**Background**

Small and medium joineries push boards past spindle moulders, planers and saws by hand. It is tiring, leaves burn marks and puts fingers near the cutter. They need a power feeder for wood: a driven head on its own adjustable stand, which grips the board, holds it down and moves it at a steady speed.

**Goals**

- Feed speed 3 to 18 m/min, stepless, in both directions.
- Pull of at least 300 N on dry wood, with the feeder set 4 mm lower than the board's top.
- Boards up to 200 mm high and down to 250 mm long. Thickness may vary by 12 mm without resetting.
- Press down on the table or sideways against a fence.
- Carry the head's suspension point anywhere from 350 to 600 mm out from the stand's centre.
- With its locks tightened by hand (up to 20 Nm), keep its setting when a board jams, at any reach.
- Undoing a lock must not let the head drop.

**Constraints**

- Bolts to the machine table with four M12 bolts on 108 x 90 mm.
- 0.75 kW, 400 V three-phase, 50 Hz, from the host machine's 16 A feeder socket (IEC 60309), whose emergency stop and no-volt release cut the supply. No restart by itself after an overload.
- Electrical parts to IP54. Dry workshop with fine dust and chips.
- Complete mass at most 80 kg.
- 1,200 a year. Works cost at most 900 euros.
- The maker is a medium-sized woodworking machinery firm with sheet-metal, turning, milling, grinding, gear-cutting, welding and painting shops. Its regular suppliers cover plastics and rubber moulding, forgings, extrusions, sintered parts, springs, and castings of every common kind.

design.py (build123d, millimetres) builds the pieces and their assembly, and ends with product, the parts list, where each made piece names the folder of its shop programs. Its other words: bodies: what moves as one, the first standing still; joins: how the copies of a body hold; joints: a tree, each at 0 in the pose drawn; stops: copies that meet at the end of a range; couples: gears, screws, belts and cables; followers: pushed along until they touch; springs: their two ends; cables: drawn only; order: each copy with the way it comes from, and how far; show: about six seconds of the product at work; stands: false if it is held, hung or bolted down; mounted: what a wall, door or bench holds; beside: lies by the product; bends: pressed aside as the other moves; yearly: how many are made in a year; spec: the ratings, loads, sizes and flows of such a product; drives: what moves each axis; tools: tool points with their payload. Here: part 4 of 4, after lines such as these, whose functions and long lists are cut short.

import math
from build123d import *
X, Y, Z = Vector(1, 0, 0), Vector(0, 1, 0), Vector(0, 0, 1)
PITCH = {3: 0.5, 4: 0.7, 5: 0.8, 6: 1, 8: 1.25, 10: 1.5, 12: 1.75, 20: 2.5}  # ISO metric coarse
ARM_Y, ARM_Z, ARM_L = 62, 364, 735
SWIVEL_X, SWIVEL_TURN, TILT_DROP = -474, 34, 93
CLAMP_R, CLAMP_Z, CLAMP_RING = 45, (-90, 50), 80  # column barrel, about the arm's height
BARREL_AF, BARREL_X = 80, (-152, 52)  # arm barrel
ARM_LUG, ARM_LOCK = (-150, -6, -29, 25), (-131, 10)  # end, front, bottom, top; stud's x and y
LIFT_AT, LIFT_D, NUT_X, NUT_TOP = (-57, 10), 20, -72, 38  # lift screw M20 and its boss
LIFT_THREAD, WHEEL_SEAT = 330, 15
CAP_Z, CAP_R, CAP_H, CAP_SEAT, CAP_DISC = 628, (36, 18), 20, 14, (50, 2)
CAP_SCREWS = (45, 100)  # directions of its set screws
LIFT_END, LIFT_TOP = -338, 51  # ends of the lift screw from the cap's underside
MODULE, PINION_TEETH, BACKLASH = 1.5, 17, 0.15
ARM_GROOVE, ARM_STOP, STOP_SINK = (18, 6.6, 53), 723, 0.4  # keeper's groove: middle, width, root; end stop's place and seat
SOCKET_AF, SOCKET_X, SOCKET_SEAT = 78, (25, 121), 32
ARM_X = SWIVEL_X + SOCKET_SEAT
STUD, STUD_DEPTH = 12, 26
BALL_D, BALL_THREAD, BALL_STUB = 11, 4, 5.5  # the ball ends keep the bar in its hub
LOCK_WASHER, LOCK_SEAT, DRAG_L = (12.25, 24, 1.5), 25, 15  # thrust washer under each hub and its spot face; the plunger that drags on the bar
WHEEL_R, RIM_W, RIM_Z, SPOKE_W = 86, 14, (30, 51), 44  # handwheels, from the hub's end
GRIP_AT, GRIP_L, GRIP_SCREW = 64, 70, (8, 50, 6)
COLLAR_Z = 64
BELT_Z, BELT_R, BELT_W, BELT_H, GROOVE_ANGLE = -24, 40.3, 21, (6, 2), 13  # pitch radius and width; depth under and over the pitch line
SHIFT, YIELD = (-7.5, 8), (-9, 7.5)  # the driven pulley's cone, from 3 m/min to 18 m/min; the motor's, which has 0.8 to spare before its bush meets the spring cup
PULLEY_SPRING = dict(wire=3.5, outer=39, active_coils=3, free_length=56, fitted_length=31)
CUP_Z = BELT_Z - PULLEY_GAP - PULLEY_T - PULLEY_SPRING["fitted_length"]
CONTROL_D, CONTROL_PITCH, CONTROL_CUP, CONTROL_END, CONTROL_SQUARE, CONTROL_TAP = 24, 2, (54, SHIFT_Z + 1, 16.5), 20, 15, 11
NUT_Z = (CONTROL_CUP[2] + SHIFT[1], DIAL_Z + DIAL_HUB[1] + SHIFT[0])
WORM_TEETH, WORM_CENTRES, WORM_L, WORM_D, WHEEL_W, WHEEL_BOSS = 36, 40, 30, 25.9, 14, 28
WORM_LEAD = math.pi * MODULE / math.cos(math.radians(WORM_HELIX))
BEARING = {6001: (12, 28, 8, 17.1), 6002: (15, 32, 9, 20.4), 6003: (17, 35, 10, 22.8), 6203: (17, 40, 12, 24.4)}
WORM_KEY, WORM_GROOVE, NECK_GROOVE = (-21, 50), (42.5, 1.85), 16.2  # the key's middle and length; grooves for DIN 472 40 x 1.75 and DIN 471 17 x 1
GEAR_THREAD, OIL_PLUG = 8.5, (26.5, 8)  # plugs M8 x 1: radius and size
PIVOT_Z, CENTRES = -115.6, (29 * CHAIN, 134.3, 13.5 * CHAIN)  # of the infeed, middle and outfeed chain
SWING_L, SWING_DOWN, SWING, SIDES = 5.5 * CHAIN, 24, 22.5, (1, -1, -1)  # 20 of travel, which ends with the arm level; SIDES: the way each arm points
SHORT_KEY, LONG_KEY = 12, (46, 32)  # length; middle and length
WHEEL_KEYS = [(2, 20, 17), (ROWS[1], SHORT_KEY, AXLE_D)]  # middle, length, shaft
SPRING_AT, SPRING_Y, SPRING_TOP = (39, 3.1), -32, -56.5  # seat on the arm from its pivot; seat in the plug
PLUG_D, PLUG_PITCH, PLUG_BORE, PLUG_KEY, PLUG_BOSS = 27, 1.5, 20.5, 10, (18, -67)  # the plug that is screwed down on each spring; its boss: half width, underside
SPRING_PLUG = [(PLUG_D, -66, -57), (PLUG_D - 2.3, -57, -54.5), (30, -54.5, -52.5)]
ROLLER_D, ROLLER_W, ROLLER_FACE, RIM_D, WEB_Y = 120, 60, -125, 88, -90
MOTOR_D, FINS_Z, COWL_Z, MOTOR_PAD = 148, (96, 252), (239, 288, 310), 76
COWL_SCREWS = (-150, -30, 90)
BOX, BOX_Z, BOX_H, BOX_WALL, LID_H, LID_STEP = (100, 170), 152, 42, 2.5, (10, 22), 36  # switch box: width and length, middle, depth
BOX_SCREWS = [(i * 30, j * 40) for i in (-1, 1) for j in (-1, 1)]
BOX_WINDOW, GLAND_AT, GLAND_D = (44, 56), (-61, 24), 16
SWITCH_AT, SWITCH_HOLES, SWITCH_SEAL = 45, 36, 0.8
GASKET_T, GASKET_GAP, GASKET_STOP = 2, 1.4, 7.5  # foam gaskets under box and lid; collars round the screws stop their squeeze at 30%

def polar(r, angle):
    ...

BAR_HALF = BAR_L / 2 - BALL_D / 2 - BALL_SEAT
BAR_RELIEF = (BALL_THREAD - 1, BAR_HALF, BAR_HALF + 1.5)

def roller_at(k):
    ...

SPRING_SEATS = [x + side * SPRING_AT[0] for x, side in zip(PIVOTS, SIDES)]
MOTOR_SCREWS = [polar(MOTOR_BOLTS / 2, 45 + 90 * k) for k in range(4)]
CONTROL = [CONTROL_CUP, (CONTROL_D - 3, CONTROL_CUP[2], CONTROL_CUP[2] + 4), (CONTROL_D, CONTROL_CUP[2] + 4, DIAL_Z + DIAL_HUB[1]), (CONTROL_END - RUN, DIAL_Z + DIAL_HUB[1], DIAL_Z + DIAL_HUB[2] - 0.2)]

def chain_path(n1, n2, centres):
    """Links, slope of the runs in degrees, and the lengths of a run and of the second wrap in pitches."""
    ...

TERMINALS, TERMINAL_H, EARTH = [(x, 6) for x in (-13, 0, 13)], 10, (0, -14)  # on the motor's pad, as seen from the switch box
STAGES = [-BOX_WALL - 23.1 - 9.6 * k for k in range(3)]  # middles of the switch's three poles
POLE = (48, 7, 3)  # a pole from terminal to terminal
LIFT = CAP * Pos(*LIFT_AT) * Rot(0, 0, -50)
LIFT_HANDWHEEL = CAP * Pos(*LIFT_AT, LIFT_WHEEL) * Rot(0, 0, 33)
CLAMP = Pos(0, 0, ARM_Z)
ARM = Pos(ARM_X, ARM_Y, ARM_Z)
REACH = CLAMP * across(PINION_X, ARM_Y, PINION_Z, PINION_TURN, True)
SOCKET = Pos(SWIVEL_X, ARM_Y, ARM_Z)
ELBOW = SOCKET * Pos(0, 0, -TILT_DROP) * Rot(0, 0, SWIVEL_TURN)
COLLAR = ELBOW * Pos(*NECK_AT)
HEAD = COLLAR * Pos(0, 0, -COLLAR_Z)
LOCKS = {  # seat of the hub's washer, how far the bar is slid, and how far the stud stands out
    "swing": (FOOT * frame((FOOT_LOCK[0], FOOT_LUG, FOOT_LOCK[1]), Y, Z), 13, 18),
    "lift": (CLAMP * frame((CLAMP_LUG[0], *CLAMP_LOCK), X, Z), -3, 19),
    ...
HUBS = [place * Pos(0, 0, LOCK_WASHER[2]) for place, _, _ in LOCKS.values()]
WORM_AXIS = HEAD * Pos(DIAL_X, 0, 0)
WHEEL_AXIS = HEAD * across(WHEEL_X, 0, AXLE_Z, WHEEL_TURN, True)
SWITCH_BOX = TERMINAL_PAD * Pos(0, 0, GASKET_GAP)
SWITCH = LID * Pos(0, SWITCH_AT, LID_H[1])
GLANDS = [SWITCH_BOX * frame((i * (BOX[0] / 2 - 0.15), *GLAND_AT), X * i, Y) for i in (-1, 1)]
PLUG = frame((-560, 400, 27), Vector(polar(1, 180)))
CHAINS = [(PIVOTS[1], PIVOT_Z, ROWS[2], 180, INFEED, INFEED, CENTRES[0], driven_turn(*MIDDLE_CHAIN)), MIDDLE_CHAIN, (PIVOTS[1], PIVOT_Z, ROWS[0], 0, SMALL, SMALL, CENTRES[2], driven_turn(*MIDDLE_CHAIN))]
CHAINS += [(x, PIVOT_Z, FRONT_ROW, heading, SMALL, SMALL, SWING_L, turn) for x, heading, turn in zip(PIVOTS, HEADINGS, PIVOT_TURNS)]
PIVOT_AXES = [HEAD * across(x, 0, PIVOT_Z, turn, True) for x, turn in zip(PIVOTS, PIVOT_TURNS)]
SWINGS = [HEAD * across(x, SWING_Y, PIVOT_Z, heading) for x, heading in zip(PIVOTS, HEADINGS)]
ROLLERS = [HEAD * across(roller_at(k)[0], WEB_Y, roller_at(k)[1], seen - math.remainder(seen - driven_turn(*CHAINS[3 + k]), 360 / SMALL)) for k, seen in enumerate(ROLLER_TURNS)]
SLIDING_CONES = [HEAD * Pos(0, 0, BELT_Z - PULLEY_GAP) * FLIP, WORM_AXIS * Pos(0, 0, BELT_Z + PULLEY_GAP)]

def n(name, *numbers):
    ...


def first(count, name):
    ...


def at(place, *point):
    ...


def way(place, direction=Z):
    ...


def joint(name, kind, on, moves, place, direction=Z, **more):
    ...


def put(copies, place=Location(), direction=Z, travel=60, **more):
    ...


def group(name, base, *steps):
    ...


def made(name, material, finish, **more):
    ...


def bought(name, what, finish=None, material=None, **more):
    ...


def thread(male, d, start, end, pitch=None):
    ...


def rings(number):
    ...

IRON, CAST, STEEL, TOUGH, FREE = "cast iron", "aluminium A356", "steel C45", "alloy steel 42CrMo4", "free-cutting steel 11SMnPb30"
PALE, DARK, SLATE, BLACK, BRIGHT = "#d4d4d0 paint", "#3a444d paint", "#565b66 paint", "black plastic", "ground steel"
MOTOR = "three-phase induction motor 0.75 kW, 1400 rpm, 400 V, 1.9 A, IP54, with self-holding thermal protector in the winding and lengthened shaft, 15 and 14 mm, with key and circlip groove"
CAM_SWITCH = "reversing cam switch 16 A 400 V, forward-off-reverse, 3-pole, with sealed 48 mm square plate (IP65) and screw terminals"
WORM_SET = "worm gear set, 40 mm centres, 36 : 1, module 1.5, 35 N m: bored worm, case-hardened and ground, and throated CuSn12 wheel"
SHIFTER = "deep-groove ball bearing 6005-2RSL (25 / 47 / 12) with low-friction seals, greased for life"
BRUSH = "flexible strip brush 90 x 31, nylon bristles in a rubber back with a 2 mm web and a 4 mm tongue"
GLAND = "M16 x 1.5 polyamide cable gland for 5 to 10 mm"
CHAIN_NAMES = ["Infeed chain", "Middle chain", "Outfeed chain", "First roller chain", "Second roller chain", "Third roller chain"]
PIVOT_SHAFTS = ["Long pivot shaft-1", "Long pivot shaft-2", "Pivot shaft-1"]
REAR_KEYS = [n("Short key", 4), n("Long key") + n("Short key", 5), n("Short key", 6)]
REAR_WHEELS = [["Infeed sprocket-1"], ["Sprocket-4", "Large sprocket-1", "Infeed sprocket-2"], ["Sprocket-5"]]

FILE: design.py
STUD_NAMES = first(3, "Short stud") + first(3, "Long stud")
LOCK_ON = ["foot", "cross clamp", "cross clamp", "elbow", "collar", "collar"]
THREE = (1, 2, 3)
HOME = Location()
PAD = Plane((0, MOTOR_PAD, BOX_Z), x_dir=-X, z_dir=Y)

pieces = {
    **made("Foot", IRON, PALE), **made("Column", "structural steel S355", BRIGHT), **made("Column cap", IRON, PALE),
    **made("Lift screw", FREE, "grey steel", threads=[thread(True, LIFT_D, (0, 0, LIFT_END), (0, 0, LIFT_END + LIFT_THREAD))]),
    **made("Wheel hub", FREE, "zinc steel"), **made("Grip insert", FREE, "zinc steel"), **made("Handwheel", "bakelite", BLACK), **made("Crank grip", "bakelite", BLACK),
    **made("Cross clamp", IRON, PALE, threads=[thread(False, LIFT_D, (*LIFT_AT, NUT_TOP), (*LIFT_AT, ARM_LUG[2]))]),
    **made("Pinion", TOUGH, "steel"), **made("Arm", "structural steel S355", BRIGHT), **made("Rack", STEEL, "zinc steel"),
    **made("Arm socket", IRON, PALE), **made("Elbow", IRON, SLATE), **made("Motor collar", IRON, SLATE), **made("Collar cap", IRON, SLATE),
    **made("Lock hub", FREE, "chrome"), **made("Lock bar", TOUGH, "chrome", threads=[thread(True, BALL_THREAD, (0, 0, i * (BAR_HALF + BALL_STUB)), (0, 0, i * BAR_RELIEF[2])) for i in (-1, 1)]),
    **made("Housing", CAST, DARK, threads=[thread(False, PLUG_D, (x, SPRING_Y, SPRING_PLUG[-1][1]), (x, SPRING_Y, PLUG_BOSS[1]), PLUG_PITCH) for x in SPRING_SEATS]),
    **made("Top case", CAST, DARK), **made("Vent mesh", "aluminium 5052-H32", "aluminium"),
    **made("Rear cover", "steel DC01", DARK), **made("Brush holder", "aluminium 6063-T6", "black paint"), **made("Motor neck", CAST, DARK),
    **made("Dial base", CAST, DARK, threads=[thread(False, CONTROL_D, (0, 0, NUT_Z[1]), (0, 0, NUT_Z[0]), CONTROL_PITCH)]),
    **made("Control screw", FREE, "steel", threads=[thread(True, CONTROL_D, (0, 0, CONTROL[2][2]), (0, 0, CONTROL[2][1]), CONTROL_PITCH)]),
    **made("Dial", "ABS", "#f07020 plastic"), **made("Scale disc", "aluminium 5052-H32", "aluminium"),
    **made("Switch box", "ABS V0", BLACK), **made("Switch lid", "ABS V0", BLACK), **made("Box gasket", "foam", "black rubber"), **made("Lid gasket", "foam", "black rubber"),  # closed-cell EPDM
    **made("Fixed cone", IRON, "cast iron"), **made("Sliding cone", IRON, "cast iron"), **made("Cone bush", "phosphor bronze", "bronze"), **made("Spring cup", FREE, "steel"),
    **made("Pulley spring", "spring steel", "blackened steel"), **made("Arm spring", "spring steel", "blackened steel"),
    **made("Spring plug", FREE, "steel", threads=[thread(True, PLUG_D, (0, 0, SPRING_PLUG[0][1]), (0, 0, SPRING_PLUG[0][2]), PLUG_PITCH)]),
    **made("Worm shaft", STEEL, "steel"), **made("Wheel shaft", STEEL, "steel"),
    **made("Gear cover", CAST, "aluminium"), **made("Swing arm", IRON, DARK), **made("Pivot sleeve", FREE, "steel"),
    **made("Pivot shaft", STEEL, "steel"), **made("Long pivot shaft", STEEL, "steel"), **made("Shaft spacer", FREE, "steel"), **made("Chain tensioner", "mild steel S235", "blackened steel"),
    **made("Sprocket", STEEL, "blackened steel"), **made("Infeed sprocket", STEEL, "blackened steel"), **made("Large sprocket", STEEL, "blackened steel"),
    **made("Roller spindle", STEEL, "blackened steel"), **made("Roller carrier", STEEL, "steel"),
    **made("Chain plate", "steel DC01", "blackened steel"), **made("Chain case", "PA6", BLACK), **made("Roller hub", "aluminium A380", "aluminium"), **made("Roller tread", "rubber NR", "#dba05c rubber"),
    **bought("Motor shield", MOTOR, SLATE, "aluminium", grams=600, threads=[thread(False, 6, (*p, COLLAR_Z), (*p, COLLAR_Z + 16)) for p in MOTOR_SCREWS]),
    **bought("Motor frame", MOTOR, "aluminium", "aluminium", grams=6400, threads=[
        *[thread(False, 4, PAD.from_local_coords(p), PAD.from_local_coords((*p, -11))) for p in (*BOX_SCREWS, EARTH)],
        *[thread(True, 4, PAD.from_local_coords((*p, TERMINAL_H)), PAD.from_local_coords((*p, TERMINAL_H + 6))) for p in TERMINALS],
        *[thread(False, 4, (*polar(MOTOR_D / 2, a), COWL_Z[0] + 7), (*polar(MOTOR_D / 2 - 10, a), COWL_Z[0] + 7)) for a in COWL_SCREWS]]),
    **bought("Motor rotor", MOTOR, "steel", STEEL, grams=2600),
    **bought("Motor cowl", MOTOR, "black paint", "mild steel", grams=290),
    **bought("Switch body", CAM_SWITCH, BLACK, "pa6", grams=76, threads=[thread(False, 4, (i * SWITCH_HOLES / 2, j * SWITCH_HOLES / 2, -BOX_WALL), (i * SWITCH_HOLES / 2, j * SWITCH_HOLES / 2, -BOX_WALL - 12)) for i in (-1, 1) for j in (-1, 1)]),
    **bought("Switch contact", CAM_SWITCH, "brass", "brass", grams=8), **bought("Switch spindle", CAM_SWITCH, "zinc steel", "steel", grams=7),
    **bought("Switch plate", CAM_SWITCH, "grey plastic", "abs", grams=9), **bought("Switch knob", CAM_SWITCH, BLACK, "pa6", grams=8), **bought("Switch seal", CAM_SWITCH, "black rubber", "rubber", grams=3),
    **bought("Gland", GLAND, BLACK, "pa6", grams=6, threads=[thread(True, GLAND_D, (0, 0, 0), (0, 0, -9), 1.5)]),
    **bought("Gland nut", "locknut M16 x 1.5, nylon", BLACK, "pa6", grams=1.3, threads=[thread(False, GLAND_D, (0, 0, 5), (0, 0, 0), 1.5)]),
    **bought("Gland blank", "blanking pin 9 mm for a spare cable entry", BLACK, "pa6", grams=1),
    **{k: v for name in ("Earth tag", "Phase tag") for k, v in bought(name, "ring terminal M4, blue, 1.5 to 2.5 mm2", "tin", "copper", grams=1).items()},
    **bought("Earth washer", "toothed lock washer DIN 6797 A 4.3", "zinc steel", "spring steel", grams=0.1),
    **bought("Mains plug", "industrial plug IEC 60309, 16 A, 400 V, 3P + E", "red plastic", "pa6", grams=160),
    **bought("Belt", "variable-speed V-belt 22 x 8, 26 degrees, cogged, pitch length 735", "black rubber", "rubber", grams=140),
    **{k: v for name, chain, ends in zip(CHAIN_NAMES, CHAINS, ["with joining link"] * 3 + ["riveted endless"] * 3) for links in chain_path(*chain[4:7])[:1]
       for k, v in bought(name, f"roller chain 06B-1, simplex, {links} pitches, {ends}", "grey steel", "steel", grams=round(3.9 * links)).items()},
    **{f"Bearing {number} {ring}": {"bought": f"BEARING {number}"} for number in BEARING for ring in ("outer", "inner")},
    **bought("Thrust bearing seat", "51102 axial ball bearing (15 / 28 / 9)", BRIGHT, "bearing steel 100Cr6", grams=15),
    **bought("Thrust bearing washer", "51102 axial ball bearing (15 / 28 / 9)", BRIGHT, "bearing steel 100Cr6", grams=9),
    **bought("Shift bearing outer", SHIFTER, BRIGHT, "bearing steel 100Cr6", grams=45), **bought("Shift bearing inner", SHIFTER, BRIGHT, "bearing steel 100Cr6", grams=35),
    **bought("Worm", WORM_SET, BRIGHT, "case-hardening steel 16MnCr5", grams=100), **bought("Worm wheel", WORM_SET, "bronze", "phosphor bronze", grams=280),
    **bought("Worm pin", "slotted spring pin ISO 8752 4 x 18, heavy duty, 11.24 kN", "blackened steel", "spring steel", grams=1.1),
    **bought("End cap", "bore sealing cap 28 x 7, nbr on steel", "black rubber", "rubber", grams=7),
    **bought("Pivot bush", "flanged composite bush 30 x 34 x 16, steel backed, PTFE lined", "bronze", "bronze", grams=31),
    **bought("Lock washer", "composite thrust washer 12 x 24 x 1.5, steel backed, PTFE faced", "tin", "steel", grams=4),
    **bought("Bar ball", "steel ball knob 11, tapped M4, chrome plated", "chrome", "steel", grams=4.7, threads=[thread(False, BALL_THREAD, (0, 0, 0), (0, 0, BALL_STUB + 1))]),
    **bought("Bush", "sintered bronze bush 15 x 21 x 15", "bronze", "sintered bronze SINT-A50, oil-soaked", grams=17),
    **bought("Worm seal", "rotary shaft seal 17 x 40 x 7, type A, nbr", "black rubber", "rubber", grams=13),
    **bought("Wheel seal", "rotary shaft seal 17 x 30 x 7, type A, nbr", "black rubber", "rubber", grams=7),
    **bought("Cover O-ring", "ORING 64.8x2", "black rubber", "rubber NBR"),
    **bought("Oil plug", "screw plug DIN908 M8x1, steel, hexagon socket 4", "zinc steel", "mild steel S235", grams=5, threads=[thread(True, OIL_PLUG[1], (0, 0, -1), (0, 0, -8), 1)]),
    **bought("Breather", "breather plug M8 x 1 with sintered filter, 11 across flats", "brass", "brass", grams=7, threads=[thread(True, OIL_PLUG[1], (0, 0, -1), (0, 0, -8), 1)]),
    **bought("Plug ring", "sealing ring DIN 7603 A 8 x 11.5 x 1, copper", "copper", "copper", grams=0.4),
    **bought("Grease nipple", "M6 straight grease nipple to DIN 71412", "zinc steel", "zinc steel", grams=3, threads=[thread(True, 6, (0, 0, -5.5), (0, 0, 0))]),
    **bought("Brush back", BRUSH, "black rubber", "rubber", grams=10), **bought("Brush", BRUSH, "#ece8f0 plastic", "pa6", grams=4),
    **{k: v for name, length in (("Short key", SHORT_KEY), ("Long key", LONG_KEY[1]), ("Wheel key", WHEEL_KEYS[0][1]), ("Pulley key", WORM_KEY[1]))
       for k, v in bought(name, f"DIN 6885-A parallel key, 5 x 5, {length} long", "bright steel", STEEL).items()},
    **bought("Circlip", "shaft circlip DIN 471 15 x 1, groove 14.3 x 1.1", "blackened steel", "spring steel", grams=0.7, flexible=True),
    **bought("Cup circlip", "shaft circlip DIN 471 14 x 1, groove 13.4 x 1.1", "blackened steel", "spring steel", grams=0.6, flexible=True),
    **bought("Neck circlip", "shaft circlip DIN 471 17 x 1, groove 16.2 x 1.1", "blackened steel", "spring steel", grams=0.8, flexible=True),
    **bought("Sleeve circlip", "shaft circlip DIN 471 30 x 1.5, groove 28.6 x 1.6", "blackened steel", "spring steel", grams=3.3, flexible=True),
    **bought("Shim ring", "shim ring DIN 988 15 x 21 x 1", "bright steel", "spring steel", grams=1.3),
    **bought("Worm circlip", "bore circlip DIN 472 40 x 1.75, groove 42.5 x 1.85", "blackened steel", "spring steel", grams=5, flexible=True),
    **bought("Pinion circlip", "bore circlip DIN 472 30 x 1.2, groove 31.4 x 1.3", "blackened steel", "spring steel", grams=2, flexible=True),
    **bought("Wheel pin", "slotted spring pin ISO 8752 5 x 30, heavy duty, 17.54 kN", "blackened steel", "spring steel", grams=2.8),
    **bought("Grip screw", "shoulder screw 8 x 50, M6, ISO 7379, 12.9", "blackened steel", "alloy steel 12.9", grams=27, threads=[thread(True, 6, (0, 0, -2.6), (0, 0, -11))]),
    **bought("Drag screw", "M6 x 15 spring plunger set screw with ball, 11 to 18 N", "blackened steel", "steel", grams=2, threads=[thread(True, 6, (0, 0, 0), (0, 0, 1.5 - DRAG_L))]),
    **{name: {"bought": size, "finish": "zinc steel"} for name, size in {
        "Cap set screw": "ISO4026 M8x8", "Rack screw": "ISO4762 M4x8", "Arm end stop": "ISO4762 M5x6", "Clamp screw": "ISO4762 M10x45",
        "Keeper screw": "ISO4762 M6x20", "Short stud": "ROD M12x70", "Long stud": "ROD M12x90", "Case screw": "ISO4762 M8x25", "Case dowel": "ISO2338 6x20",
        "Mesh screw": "ISO7380 M3x6", "Cover screw": "ISO7380 M5x10", "Holder screw": "ISO4762 M4x12", "Plate screw": "ISO4762 M6x12", "Cowl screw": "ISO7380 M4x8",
        "Motor screw": "ISO4762 M6x55", "Box screw": "ISO4762 M4x12", "Earth screw": "ISO4762 M4x8", "Terminal nut": "ISO4032 M4", "Lid screw": "TAPPING 4.2x25", "Switch screw": "ISO7380 M4x16",
        "Dial screw": "ISO7380 M5x10", "Disc screw": "TAPPING 2.9x9.5", "Gear cover screw": "ISO4762 M5x14", "Stop pin": "ISO2338 8x24",
        "Collar screw": "ISO4762 M10x40", "Tensioner screw": "ISO4762 M6x16", "Chain plate screw": "ISO7380 M4x8", "Chain case screw": "ISO7380 M3x6", "Roller bolt": "ISO4017 M8x20"}.items()},
}

bodies = {
    "foot": ["Foot-1", "Short stud-1", "Lock washer-1", "Mains plug-1"],  # the plug lies loose on its lead
    "column": ["Column-1", "Column cap-1", *first(2, "Cap set screw"), "Thrust bearing seat-1"],
    "lift screw": ["Lift screw-1", "Thrust bearing washer-1", "Wheel hub-1", "Handwheel-1", "Wheel pin-1", "Grip screw-1", "Grip insert-1"],
    "grip": ["Crank grip-1"],
    "cross clamp": ["Cross clamp-1", "Pinion circlip-1", *n("Short stud", 2, 3), *n("Lock washer", 2, 3)],
    "pinion": ["Pinion-1", "Wheel hub-2", "Handwheel-2", "Wheel pin-2", "Grip insert-2"],
    "arm": ["Arm-1", "Rack-1", *first(2, "Rack screw"), "Arm end stop-1"],
    "socket": ["Arm socket-1", "Clamp screw-1", "Keeper screw-1", "Lock washer-4"],
    "elbow": ["Elbow-1", "Long stud-1", "Lock washer-5"],
    "collar": ["Motor collar-1", "Collar cap-1", "Collar screw-1", *n("Long stud", 2, 3), "Lock washer-6"],
    **{f"{name} handle": [f"Lock hub-{k}", f"Lock bar-{k}", *n("Bar ball", 2 * k - 1, 2 * k), f"Drag screw-{k}"] for k, name in enumerate(LOCKS, 1)},
    "head": [copy for name, count in {
        "Housing": 1, "Top case": 1, "Case screw": 4, "Case dowel": 2, "Vent mesh": 1, "Mesh screw": 3, "Rear cover": 1, "Cover screw": 4, "Brush holder": 2, "Brush back": 2, "Brush": 2,
        "Holder screw": 4, "Motor neck": 1, "Dial base": 1, "Plate screw": 8, "Motor frame": 1, "Motor shield": 1, "Motor cowl": 1, "Cowl screw": 3, "Motor screw": 4, "Switch box": 1,
        "Box screw": 4, "Earth tag": 1, "Earth washer": 1, "Earth screw": 1, "Phase tag": 3, "Terminal nut": 3, "Switch lid": 1, "Lid screw": 4, "Switch body": 1, "Switch contact": 3, "Switch plate": 1, "Switch screw": 4, "Gland": 2,
        "Gland nut": 2, "Gland blank": 1, "Belt": 1, "Worm circlip": 1, "Worm seal": 1, "Gear cover": 1, "Cover O-ring": 1, "Wheel seal": 1, "Gear cover screw": 3,
        "Box gasket": 1, "Lid gasket": 1, "Switch seal": 1, "End cap": 1, "Plug ring": 3, "Oil plug": 2, "Breather": 1, "Chain tensioner": 1, "Tensioner screw": 1,
        "Stop pin": 3, "Arm spring": 3, "Spring plug": 3, "Pivot bush": 6, **dict.fromkeys(CHAIN_NAMES[:3], 1),
        **{f"Bearing {number} outer": 1 for number in (6001, 6002, 6003, 6203)}}.items() for copy in first(count, name)],
    "switch knob": ["Switch spindle-1", "Switch knob-1"],
    "rotor": ["Motor rotor-1", "Fixed cone-1", "Pulley spring-1", "Spring cup-1", "Cup circlip-1"],
    "sprung cone": ["Sliding cone-1", "Cone bush-1"],
    "worm": ["Worm shaft-1", "Worm-1", "Worm pin-1", "Neck circlip-1", "Pulley key-1", "Fixed cone-2", "Bearing 6001 inner-1", "Bearing 6203 inner-1"],
    "shifted cone": ["Sliding cone-2", "Cone bush-2", "Shift bearing inner-1"],
    "dial": ["Control screw-1", "Shift bearing outer-1", "Dial-1", "Dial screw-1", "Scale disc-1", *first(2, "Disc screw")],
    "worm wheel": ["Wheel shaft-1", "Worm wheel-1", "Wheel key-1", "Bearing 6002 inner-1", "Bearing 6003 inner-1", "Short key-7", "Sprocket-6", "Circlip-7"],
    **{f"pivot shaft {k}": [PIVOT_SHAFTS[k - 1], f"Short key-{k}", f"Sprocket-{k}", *REAR_KEYS[k - 1], *REAR_WHEELS[k - 1], *n("Shaft spacer") * (k == 1), *n("Circlip", k, k + 3)] for k in THREE},
    **{f"swing arm {k}": [f"Swing arm-{k}", f"Pivot sleeve-{k}", f"Sleeve circlip-{k}", *n("Bush", k, k + 3), f"Roller spindle-{k}", f"Grease nipple-{k}", *n("Shim ring", k, k + 3),
                          f"Circlip-{k + 7}", f"{CHAIN_NAMES[k + 2]}-1", f"Chain plate-{k}", f"Chain case-{k}",
                          *n("Chain plate screw", 2 * k - 1, 2 * k), *n("Chain case screw", 2 * k - 1, 2 * k)] for k in THREE},
    **{f"roller {k}": [f"Roller carrier-{k}", *n("Bush", k + 6, k + 9), f"Roller hub-{k}", f"Roller tread-{k}", *n("Roller bolt", 2 * k - 1, 2 * k)] for k in THREE},
}

joins = [
    *[[stud, into, "glue"] for stud, into in zip(STUD_NAMES, ["Foot-1", "Cross clamp-1", "Cross clamp-1", "Elbow-1", "Motor collar-1", "Motor collar-1"])],  # glue on a stud or screw is thread locker
    *[[screw, into, "glue"] for into, screws in {"Column cap-1": first(2, "Cap set screw"), "Grip insert-1": n("Grip screw"), "Rack-1": first(2, "Rack screw"),
                                                 "Arm-1": n("Arm end stop"), "Arm socket-1": n("Keeper screw"), "Control screw-1": n("Dial screw"), "Housing-1": n("Tensioner screw") + first(3, "Spring plug")}.items() for screw in screws],
    *[[f"{screw}-{k}", f"{into}-{(k + 1) // 2}", "glue"] for screw, into in (("Roller bolt", "Roller carrier"), ("Chain plate screw", "Swing arm"), ("Chain case screw", "Chain plate")) for k in range(1, 7)],
    *[[f"Bar ball-{k}", f"Lock bar-{(k + 1) // 2}", "glue"] for k in range(1, 13)], *[[f"Drag screw-{k}", f"Lock hub-{k}", "glue"] for k in range(1, 7)],
    *[[f"Handwheel-{k}", f"{insert}-{k}", "overmould"] for k in (1, 2) for insert in ("Wheel hub", "Grip insert")], *[[f"Wheel pin-{k}", f"Wheel hub-{k}", "press"] for k in (1, 2)],
    ["Pinion circlip-1", "Cross clamp-1", "snap"], ["Worm circlip-1", "Housing-1", "snap"], ["Cup circlip-1", "Motor rotor-1", "snap"], ["Neck circlip-1", "Worm shaft-1", "snap"],
    *[[clip, shaft, "snap"] for clip, shaft in zip(first(10, "Circlip"), [*PIVOT_SHAFTS * 2, "Wheel shaft-1", *first(3, "Roller spindle")])],
    *[[f"Case dowel-{k}", "Housing-1", "press"] for k in (1, 2)], *[[f"Brush back-{k}", f"Brush holder-{k}", "glue"] for k in (1, 2)], ["Switch knob-1", "Switch spindle-1", "press"],
    *[[f"Brush-{k}", f"Brush back-{k}", "glue"] for k in (1, 2)],  # the bristles come moulded into their back
    ["Gland blank-1", "Gland-2", "press"],  # the gland's cap nut clamps it
    ["Fixed cone-1", "Motor rotor-1", "press"], ["Fixed cone-2", "Worm shaft-1", "press"],  # both go on warm
    *[[f"Cone bush-{k}", f"Sliding cone-{k}", "press"] for k in (1, 2)], ["Shift bearing inner-1", "Cone bush-2", "press"], ["Shift bearing outer-1", "Control screw-1", "glue"],  # retaining compound
    ["Worm pin-1", "Worm-1", "press"], ["Worm seal-1", "Housing-1", "press"], ["End cap-1", "Housing-1", "press"], ["Wheel seal-1", "Gear cover-1", "press"],
    *[[rings(number)[1], shaft, "press"] for number, shaft in {6001: "Worm shaft-1", 6203: "Worm shaft-1", 6002: "Wheel shaft-1", 6003: "Wheel shaft-1"}.items()],
    *[pair for k in THREE for pair in (
        [f"Stop pin-{k}", "Housing-1", "press"], [f"Pivot sleeve-{k}", f"Swing arm-{k}", "press"], [f"Roller spindle-{k}", f"Swing arm-{k}", "press"], [f"Roller tread-{k}", f"Roller hub-{k}", "overmould"],
        [f"Sleeve circlip-{k}", f"Pivot sleeve-{k}", "snap"], *[[bush, "Housing-1", "press"] for bush in n("Pivot bush", k, k + 3)],
        *[[bush, f"Pivot sleeve-{k}", "press"] for bush in n("Bush", k, k + 3)], *[[bush, f"Roller carrier-{k}", "press"] for bush in n("Bush", k + 6, k + 9)])],
]

LIFT_RANGE = [-60, CAP_Z - ARM_Z - CLAMP_Z[1]]  # the last 53 down are for a head that is turned over or hangs beside the table
REACH_RANGE = [BARREL_X[1] - (ARM_X + ARM_STOP - 4.25), BARREL_X[0] - SWIVEL_X - SOCKET_X[1]]
REACH_RATIO, LIFT_RATIO = math.pi * MODULE * PINION_TEETH / 360, -PITCH[LIFT_D] / 360
LOOSE, TURNS = 30, {"skew": 15, "tilt": 125}  # turn of a lock handle that frees its joint; the two that lie close to the head
RAISED = {"lift lock": LOOSE, "lift crank": 200 / LIFT_RATIO}  # the head is wound up off the table before it is turned
DIAL_RANGE = [s * 360 / CONTROL_PITCH for s in SHIFT]
joints = [
    # Swing and roll turn all round; in use the mains lead limits them
    joint("swing", "hinge", "foot", "column", HOME, after={**RAISED, "swing lock": LOOSE}, holds_by=["Foot-1", "Column-1"]),
    joint("lift crank", "hinge", "column", "lift screw", LIFT, range=sorted(s / LIFT_RATIO for s in LIFT_RANGE), after={"lift lock": LOOSE}),
    joint("grip", "hinge", "lift screw", "grip", LIFT_HANDWHEEL * Pos(GRIP_AT, 0, RIM_Z[1])),
    joint("lift", "slide", "column", "cross clamp", CLAMP, range=LIFT_RANGE, holds_by=["Cross clamp-1", "Column-1"]),
    joint("reach wheel", "hinge", "cross clamp", "pinion", REACH, range=[s / REACH_RATIO for s in REACH_RANGE], after={"reach lock": LOOSE}),
    joint("reach", "slide", "cross clamp", "arm", ARM, X, range=REACH_RANGE, holds_by=["Cross clamp-1", "Arm-1"]),
    joint("roll", "hinge", "arm", "socket", SOCKET, X, after=RAISED, holds_by=["Arm socket-1", "Arm-1"]),  # freed by a key on Clamp screw-1, which has no joint of its own
    # Both cones are drawn into their seats by their lock handles and hold by themselves, so that the head can't drop when a handle is undone;
    # a rap on the slackened hub drives the cone out by its stud. They stand here just seated
    joint("swivel", "hinge", "socket", "elbow", ELBOW, range=[-41, 187], after={"swivel lock": LOOSE}, holds_by=["Arm socket-1", "Elbow-1"]),
    joint("tilt", "hinge", "elbow", "collar", ELBOW, Y, range=[-96, 113], after={**RAISED, "tilt lock": LOOSE, "swivel lock": LOOSE}, holds_by=["Elbow-1", "Motor collar-1"]),
    joint("skew", "hinge", "collar", "head", COLLAR, range=[-142, 65], after={**RAISED, "skew lock": TURNS["skew"], "tilt lock": TURNS["tilt"]}, holds_by=["Motor collar-1", "Motor neck-1"]),
    # The handles screw right off, and their bars slide from ball to ball to pass what is near; only the turn that slackens each joint is listed
    *[joint(f"{name} lock", "screw", on, f"{name} handle", place, pitch=PITCH[STUD], range=[0, TURNS.get(name, LOOSE)]) for (name, (place, _, _)), on in zip(LOCKS.items(), LOCK_ON)],
    joint("switch", "hinge", "head", "switch knob", SWITCH, range=[-60, 60], holds_by=["Switch spindle-1", "Switch body-1"]),
    joint("motor", "hinge", "head", "rotor", HEAD),
    joint("belt tension", "slide", "rotor", "sprung cone", HEAD * Pos(0, 0, BELT_Z), range=list(YIELD)),  # the belt moves it as the dial is turned
    joint("worm", "hinge", "head", "worm", WORM_AXIS),
    joint("speed dial", "screw", "head", "dial", WORM_AXIS, pitch=CONTROL_PITCH, range=DIAL_RANGE),
    joint("shift", "slide", "worm", "shifted cone", WORM_AXIS, range=list(SHIFT)),
    joint("feed", "hinge", "head", "worm wheel", WHEEL_AXIS, -Z),
    *[j for k in THREE for j in (
        joint(f"suspension {k}", "hinge", "head", f"swing arm {k}", SWINGS[k - 1], Z * SIDES[k - 1], range=[0, SWING]),
        joint(f"pivot {k}", "hinge", "head", f"pivot shaft {k}", PIVOT_AXES[k - 1], -Z),
        joint(f"roller {k}", "hinge", f"swing arm {k}", f"roller {k}", ROLLERS[k - 1]))],
]

couples = [
    {"follows": "lift", "drive": "lift crank", "ratio": LIFT_RATIO, "between": ["Cross clamp-1", "Lift screw-1"]},
    {"follows": "reach", "drive": "reach wheel", "ratio": REACH_RATIO, "between": ["Rack-1", "Pinion-1"]},
    {"follows": "worm", "drive": "motor", "between": ["Fixed cone-2", "Fixed cone-1"], "belt": "Belt-1"},
    {"follows": "feed", "drive": "worm", "ratio": 1 / WORM_TEETH, "between": ["Worm wheel-1", "Worm-1"]},
    {"follows": "pivot 2", "drive": "feed", "between": ["Large sprocket-1", "Sprocket-6"], "belt": "Middle chain-1"},
    {"follows": "pivot 1", "drive": "pivot 2", "between": n("Infeed sprocket", 1, 2), "belt": "Infeed chain-1"},
    {"follows": "pivot 3", "drive": "pivot 2", "between": n("Sprocket", 5, 4), "belt": "Outfeed chain-1"},
    *[{"follows": f"roller {k}", "drive": f"pivot {k}", "between": [f"Roller carrier-{k}", f"Sprocket-{k}"], "belt": f"{CHAIN_NAMES[k + 2]}-1"} for k in THREE],
]


def lock_steps(k):
    """The bare hub is spun on first; the bar goes through it afterwards and gets its second ball."""
    hub, side = HUBS[k - 1], X if k < 3 else -X
    near, far = n("Bar ball", 2 * k - 1, 2 * k)[::round(side.X)]
    return [put(STUD_NAMES[k - 1], hub, Z, 100), put(f"Lock washer-{k}", hub, Z, 25), group(f"hub {k}", f"Lock hub-{k}", put(f"Drag screw-{k}", hub, -Z, 45)), put(f"@hub {k}", hub, Z, 25),
            group(f"bar {k}", f"Lock bar-{k}", put(near, hub, side, 10)), put(f"@bar {k}", hub, side, 150), put(far, hub, -side, BALL_STUB + 0.5)]


def wheel_steps(k, place):
    return [group(f"handwheel {k}", f"Wheel hub-{k}", put(f"Handwheel-{k}", place, Z, 40), put(f"Grip insert-{k}", place, Z, 25)), put(f"@handwheel {k}", place, Z, 40), put(f"Wheel pin-{k}", place, Y, 35)]


def key_step(key, axis):
    return {"put": [key], "path": [[5 * v for v in way(axis, X)], [70 * v for v in way(axis)]]}


def suspension_steps(k):
    """Each swing arm is built on the bench and slid into its bushes; its spring is dropped in from above and loaded by the plug."""
    return [
        put(f"Pivot bush-{k}", HEAD, -Y, 115), put(f"Pivot bush-{k + 3}", HEAD, Y, 85),
        group(f"sleeve {k}", f"Pivot sleeve-{k}", put(f"Bush-{k}", HEAD, -Y, 20), put(f"Bush-{k + 3}", HEAD, Y, 20)),
        group(f"swing arm {k}", f"Swing arm-{k}", put(f"Roller spindle-{k}", HEAD, Y, 85), put(f"@sleeve {k}", HEAD, -Y, 75), put(f"Chain plate-{k}", HEAD, -Y, 70),
              put(n("Chain plate screw", 2 * k - 1, 2 * k), HEAD, -Y, 70)),
        put(f"@swing arm {k}", HEAD, -Y, 200), put(f"Sleeve circlip-{k}", HEAD, Y, 65), put(f"Arm spring-{k}", HEAD, Z, 85), put(f"Spring plug-{k}", HEAD, Z, 35),
    ]


def drive_steps(k):
    """The pivot shaft goes in from the front, and the endless chain after it together with its two sprockets."""
    axis = PIVOT_AXES[k - 1]
    return [
        group(f"pivot shaft {k}", PIVOT_SHAFTS[k - 1], put(f"Short key-{k}", axis, X, 10)), put(f"@pivot shaft {k}", HEAD, -Y, 215), put(f"Shim ring-{k + 3}", HEAD, -Y, 75),
        group(f"drive {k}", [f"Roller carrier-{k}", f"Sprocket-{k}"], put(f"Bush-{k + 6}", HEAD, Y, 20), put(f"Bush-{k + 9}", HEAD, -Y, 20), {"put": [f"{CHAIN_NAMES[k + 2]}-1"], "in_place": "wound"}),
        put(f"@drive {k}", HEAD, -Y, 75), put(f"Circlip-{k}", HEAD, -Y, 60), put(f"Shim ring-{k}", HEAD, -Y, 20), put(f"Circlip-{k + 7}", HEAD, -Y, 20), put(f"Grease nipple-{k}", HEAD, -Y, 25),
        put(f"Chain case-{k}", HEAD, -Y, 80), put(n("Chain case screw", 2 * k - 1, 2 * k), HEAD, -Y, 80),
        *[put("Shaft spacer-1", HEAD, Y, 60)] * (k == 1), *[key_step(key, axis) for key in REAR_KEYS[k - 1]], *[put(wheel, HEAD, Y, 60) for wheel in REAR_WHEELS[k - 1]], put(f"Circlip-{k + 3}", HEAD, Y, 45),
    ]


head_steps = [
    # Worm box: each bearing is pressed on by its inner ring, and the worm is screwed down into its wheel
    group("wheel shaft", "Wheel shaft-1", put("Wheel key-1", WHEEL_AXIS, X, 10), put("Worm wheel-1", HEAD, Y, 90), put(rings(6002), HEAD, -Y, 15), put(rings(6003), HEAD, Y, 55)), put("@wheel shaft", HEAD, Y, 115),
    group("gear cover", "Gear cover-1", put("Wheel seal-1", HEAD, Y, 15), put("Cover O-ring-1", HEAD, -Y, 15)), put("@gear cover", HEAD, Y, 80), put(first(3, "Gear cover screw"), HEAD, Y, 75),
    group("worm shaft", "Worm shaft-1", put("Worm-1", HEAD, -Z, 70), put("Worm pin-1", HEAD, Y, 25), put(rings(6203), HEAD, Z, 95), put("Neck circlip-1", HEAD, Z, 85)),
    put("@worm shaft", HEAD, Z, 115, lead=WORM_LEAD, at=at(WORM_AXIS)), put("Worm circlip-1", HEAD, Z, 85), put("Worm seal-1", HEAD, Z, 85), put(rings(6001), HEAD, -Z, 40), put("End cap-1", HEAD, -Z, 30),
    put(first(3, "Plug ring"), HEAD, Y, 60), put(first(2, "Oil plug"), HEAD, Y, 65), put("Breather-1", HEAD, Y, 65),  # the oil goes in before the breather
    # Suspension
    put(first(3, "Stop pin"), HEAD, -Y, 110), *[step for k in THREE for step in suspension_steps(k)],
    # Top case, motor and variator
    put("Pulley key-1", HEAD, X, 10), put("Fixed cone-2", HEAD, Z, 70),
    group("motor", ["Motor frame-1", "Motor shield-1", "Motor rotor-1", "Motor cowl-1"], *[put(f"Cowl screw-{k}", HEAD, Vector(polar(1, a)), 15) for k, a in enumerate(COWL_SCREWS, 1)]),
    *[group(f"sliding cone {k}", f"Sliding cone-{k}", put(f"Cone bush-{k}", place, Z, 35)) for k, place in enumerate(SLIDING_CONES, 1)],
    group("top case", "Top case-1", put("Motor neck-1", HEAD, Z, 15), put(first(4, "Plate screw"), HEAD, Z, 70), put("@motor", HEAD, Z, 145), put(first(4, "Motor screw"), HEAD, -Z, 160),
          put("Fixed cone-1", HEAD, -Z, 80), put("Belt-1", HEAD, -Z, 70), put("@sliding cone 1", HEAD, -Z, 55), put("Pulley spring-1", HEAD, -Z, 40), put("Spring cup-1", HEAD, -Z, 15), put("Cup circlip-1", HEAD, -Z, 10)),
    put(first(2, "Case dowel"), HEAD, Z, 20), put("@top case", HEAD, Z, 100), put(first(4, "Case screw"), HEAD, -Z, 150),
    put("@sliding cone 2", HEAD, Z, 45), put(["Shift bearing outer-1", "Shift bearing inner-1"], HEAD, Z, 25),
    group("dial base", "Control screw-1", put("Dial base-1", HEAD, Z, 60), put("Dial-1", HEAD, Z, 25),
          put("Dial screw-1", HEAD, Z, 20), put("Scale disc-1", HEAD, Z, 10), put(first(2, "Disc screw"), HEAD, Z, 12)),
    put("@dial base", HEAD, Z, 40), put(n("Plate screw", 5, 6, 7, 8), HEAD, Z, 25),
    # Shafts and sprockets
    *[step for k in THREE for step in drive_steps(k)], key_step("Short key-7", WHEEL_AXIS), put("Sprocket-6", HEAD, Y, 50), put("Circlip-7", HEAD, Y, 35),
    # Main chains, which are laid on open and closed by their joining links in a free run
    *[{"put": [f"{name}-1"], "in_place": "wound"} for name in CHAIN_NAMES[2::-1]], {"put": ["Chain tensioner-1"], "path": [[0, 0, 3], [25 * v for v in way(HEAD, Y)]]}, put("Tensioner screw-1", HEAD, Y, 30),
    # Rollers
    *[step for k in THREE for step in (group(f"roller {k}", f"Roller hub-{k}", put(f"Roller tread-{k}", HEAD, -Y, 70)), put(f"@roller {k}", HEAD, -Y, 70))], put(first(6, "Roller bolt"), HEAD, -Y, 55),
    # Covers, brushes and switch box
    put("Rear cover-1", HEAD, Y, 105), put(first(4, "Cover screw"), HEAD, Y, 15), put("Vent mesh-1", HEAD, -Y, 25), put(first(3, "Mesh screw"), HEAD, -Y, 25),
    put(first(2, "Brush holder"), HEAD, -Z, 55), put(first(4, "Holder screw"), HEAD, -Z, 60), *[put([f"Brush back-{k}", f"Brush-{k}"], HEAD, -Z, 20) for k in (1, 2)],
    group("switch box", "Switch box-1", *[step for k, place in enumerate(GLANDS, 1) for step in (put(f"Gland-{k}", place, Z, 15), put(f"Gland nut-{k}", place, -Z, 10))], put("Gland blank-1", GLANDS[1], Z, 20)),
    put("Box gasket-1", HEAD, Y, 25), put("@switch box", HEAD, Y, 30), put(first(4, "Box screw"), HEAD, Y, 55), put("Earth tag-1", HEAD, Y, 50), put("Earth washer-1", HEAD, Y, 50), put("Earth screw-1", HEAD, Y, 55),
    put(first(3, "Phase tag"), HEAD, Y, 40), put(first(3, "Terminal nut"), HEAD, Y, 40),
    group("switch", "Switch lid-1", put(["Switch body-1", "Switch spindle-1", *first(3, "Switch contact")], HEAD, -Y, 30), put("Switch seal-1", HEAD, Y, 20), put("Switch plate-1", HEAD, Y, 20), put(first(4, "Switch screw"), HEAD, Y, 20), put("Switch knob-1", HEAD, Y, 20)),
    put("Lid gasket-1", HEAD, Y, 10), put("@switch", HEAD, Y, 40), put(first(4, "Lid screw"), HEAD, Y, 40),
]
order = [
    {"put": ["Foot-1"]}, put("Column-1", travel=100), *lock_steps(1), put("Cross clamp-1", travel=380), put("Lift screw-1", travel=360), put("Column cap-1", travel=60),
    *[put(f"Cap set screw-{k}", HOME, Vector(polar(1, a)), 15) for k, a in enumerate(CAP_SCREWS, 1)], put(["Thrust bearing seat-1", "Thrust bearing washer-1"], travel=45), *wheel_steps(1, LIFT),
    put("Crank grip-1", travel=20), put("Grip screw-1", travel=90),
    group("arm", "Arm-1", put("Rack-1", HOME, -Z, 15), put(first(2, "Rack screw"), travel=70)), put("@arm", HOME, -X, 460), put("Arm end stop-1", HOME, Y, 15),
    put("Pinion-1", HOME, Y, 80), put("Pinion circlip-1", HOME, Y, 40), *wheel_steps(2, REACH), *lock_steps(2), *lock_steps(3),
    put("Arm socket-1", HOME, -X, 95), put("Keeper screw-1", HOME, -Z, 25), put("Clamp screw-1", travel=60),
    group("elbow", "Elbow-1", put("Motor collar-1", HEAD, Y, 40), *lock_steps(5)), put("@elbow", HOME, -Z, 40), *lock_steps(4),
    group("head", "Housing-1", *head_steps), put("@head", HEAD, Y, 45), {"put": ["Collar cap-1"], "path": [[55 * v for v in way(HEAD, Y)], [150 * v for v in way(HEAD, X)]]}, put("Collar screw-1", HEAD, Y, 50), *lock_steps(6), put("Mains plug-1", travel=60),
]

# Supply: 400 V three-phase, 50 Hz, 1.9 A (9 A at the start), from the host machine's feeder socket, whose emergency stop and no-volt release cut it.
# A self-holding thermal protector in the winding guards the motor: once tripped it stays open until the switch is turned to 0, so the rollers can't start again by themselves.
# Plug - four-core lead 1.5 mm2 - gland - L1, L2, L3 to the reversing cam switch (16 A) - U, V, W to the motor's terminal board; the earth core goes to its own screw on the frame.
# There is no board, brake, encoder or sensor; the fan is on the rotor.
in_box = lambda *point: ["head", at(SWITCH_BOX, *point)]
SWITCH_Z = [BOX_H + GASKET_GAP + LID_H[1] + z for z in STAGES]
SPLIT = (-30, *GLAND_AT)
cables = [
    # The lead is 3 m long; it is drawn shorter
    {"d": 9, "finish": "black rubber", "through": [["foot", at(PLUG), way(PLUG, -Z)], ["foot", [-490, 390, 75], [0, 0, 1]], ["head", at(HEAD, 108, 112, 50), [0, 0, 1]], ["head", at(GLANDS[0], 0, 0, 28), way(GLANDS[0], -Z)], [*in_box(*SPLIT), way(GLANDS[0], -Z)]]},
    *[{"d": 2.8, "finish": colour, "through": [in_box(*SPLIT), in_box(-20 + 4 * k, -52, z), in_box(-36, 10, z), in_box(-35, SWITCH_AT - 7, z), in_box(-POLE[0] / 2, SWITCH_AT, z)]} for k, (colour, z) in enumerate(zip(("brown plastic", "black plastic", "grey plastic"), SWITCH_Z))],
    *[{"d": 2.8, "finish": colour, "through": [in_box(POLE[0] / 2, SWITCH_AT, z), in_box(38 - 3 * k, SWITCH_AT - 3 * k, z - 6), in_box(30 - 2 * k, SWITCH_AT - 3 * k, 8), in_box(x + 3, y + 29 - 3 * k, 7 + k), in_box(x, y + 17.5, TERMINAL_H + 2.4 - GASKET_GAP)]}
      for k, (colour, z, (x, y)) in enumerate(zip(("brown plastic", "black plastic", "grey plastic"), SWITCH_Z, TERMINALS))],
    {"d": 2.8, "finish": "green plastic", "through": [in_box(*SPLIT), in_box(10, -55, 16), in_box(30, -28, 10), in_box(17.5, EARTH[1], 2.4 - GASKET_GAP)]},
]

product = {
    "name": "Three-roller power feeder with stepless speed dial and stand",
    "yearly": 1200,
    "pieces": pieces, "bodies": bodies, "joins": joins, "joints": joints, "couples": couples, "order": order, "cables": cables,
    "stops": [
        {"joint": "lift", "at": LIFT_RANGE[1], "between": ["Cross clamp-1", "Column cap-1"]},
        {"joint": "reach", "at": REACH_RANGE[0], "between": ["Arm end stop-1", "Cross clamp-1"]},
        {"joint": "reach", "at": REACH_RANGE[1], "between": ["Arm socket-1", "Cross clamp-1"]},
        {"joint": "belt tension", "at": YIELD[0], "between": ["Cone bush-1", "Spring cup-1"]},
        {"joint": "speed dial", "at": DIAL_RANGE[0], "between": ["Dial-1", "Dial base-1"]},
        {"joint": "speed dial", "at": DIAL_RANGE[1], "between": ["Control screw-1", "Dial base-1"]},
        *[{"joint": f"suspension {k}", "at": end, "between": [f"Swing arm-{k}", f"Stop pin-{k}"]} for k in THREE for end in (0, SWING)],
    ],
    "followers": [{"joint": "shift", "between": ["Shift bearing inner-1", "Shift bearing outer-1"], "toward": 1}],  # the sprung belt wedges the cone against the bearing
    "bends": [["Belt-1", "Sliding cone-1"], ["Belt-1", "Sliding cone-2"]],
    "springs": [
        {"copy": "Pulley spring-1", "from": ["rotor", at(HEAD, 0, 0, CUP_Z)], "to": ["sprung cone", at(HEAD, 0, 0, CUP_Z + PULLEY_SPRING["fitted_length"])]},
        *[{"copy": f"Arm spring-{k}", "from": ["head", at(HEAD, x, SPRING_Y, SPRING_TOP)], "to": [f"swing arm {k}", at(HEAD, x, SPRING_Y, PIVOT_Z + SPRING_AT[1])]} for k, x in enumerate(SPRING_SEATS, 1)],
    ],
    "drives": [{"joint": "motor", "by": ["Motor frame-1", "Motor rotor-1"], "rated": 5.1, "peak": 11, "speed": 8400, "brake": False}],  # at the motor's shaft
    "tools": [{"on": "Roller tread-2", "at": at(HEAD, roller_at(1)[0], ROLLER_FACE + ROLLER_W / 2, roller_at(1)[1] - ROLLER_D / 2), "payload_kg": 0}],  # the table carries the board
    "stands": False, "mounted": ["Foot-1"], "beside": ["Mains plug-1"],
    "show": [
        {"move": {"lift crank": -14400}, "seconds": 1},
        {"move": {"reach wheel": -400, "swing": 15, "swivel": -20, "roll": 10, "tilt": 10}, "seconds": 1.2},
        {"move": {"roll": 0, "tilt": 0, "skew": -5}, "seconds": 0.6},
        {"move": {"lift crank": 0}, "seconds": 0.8},
        {"move": {"switch": 60}, "seconds": 0.3},
        {"move": {"motor": 21000, "speed dial": 360, **{f"suspension {k}": 12 for k in THREE}}, "seconds": 2.5, "steady": True},
    ],
    "spec": {"grams": 65000, "volts": 400, "watts": 750, "ip": 54, "mates": [["Foot-1", "holes 108 x 90"]],
             "loads": [{"on": "Roller tread-2", "newtons": 270, "way": [0, 0, 1]}, {"joint": "feed", "newton_metres": 21}]},  # a roller at full travel; 600 N of pull, where the rollers slip
}
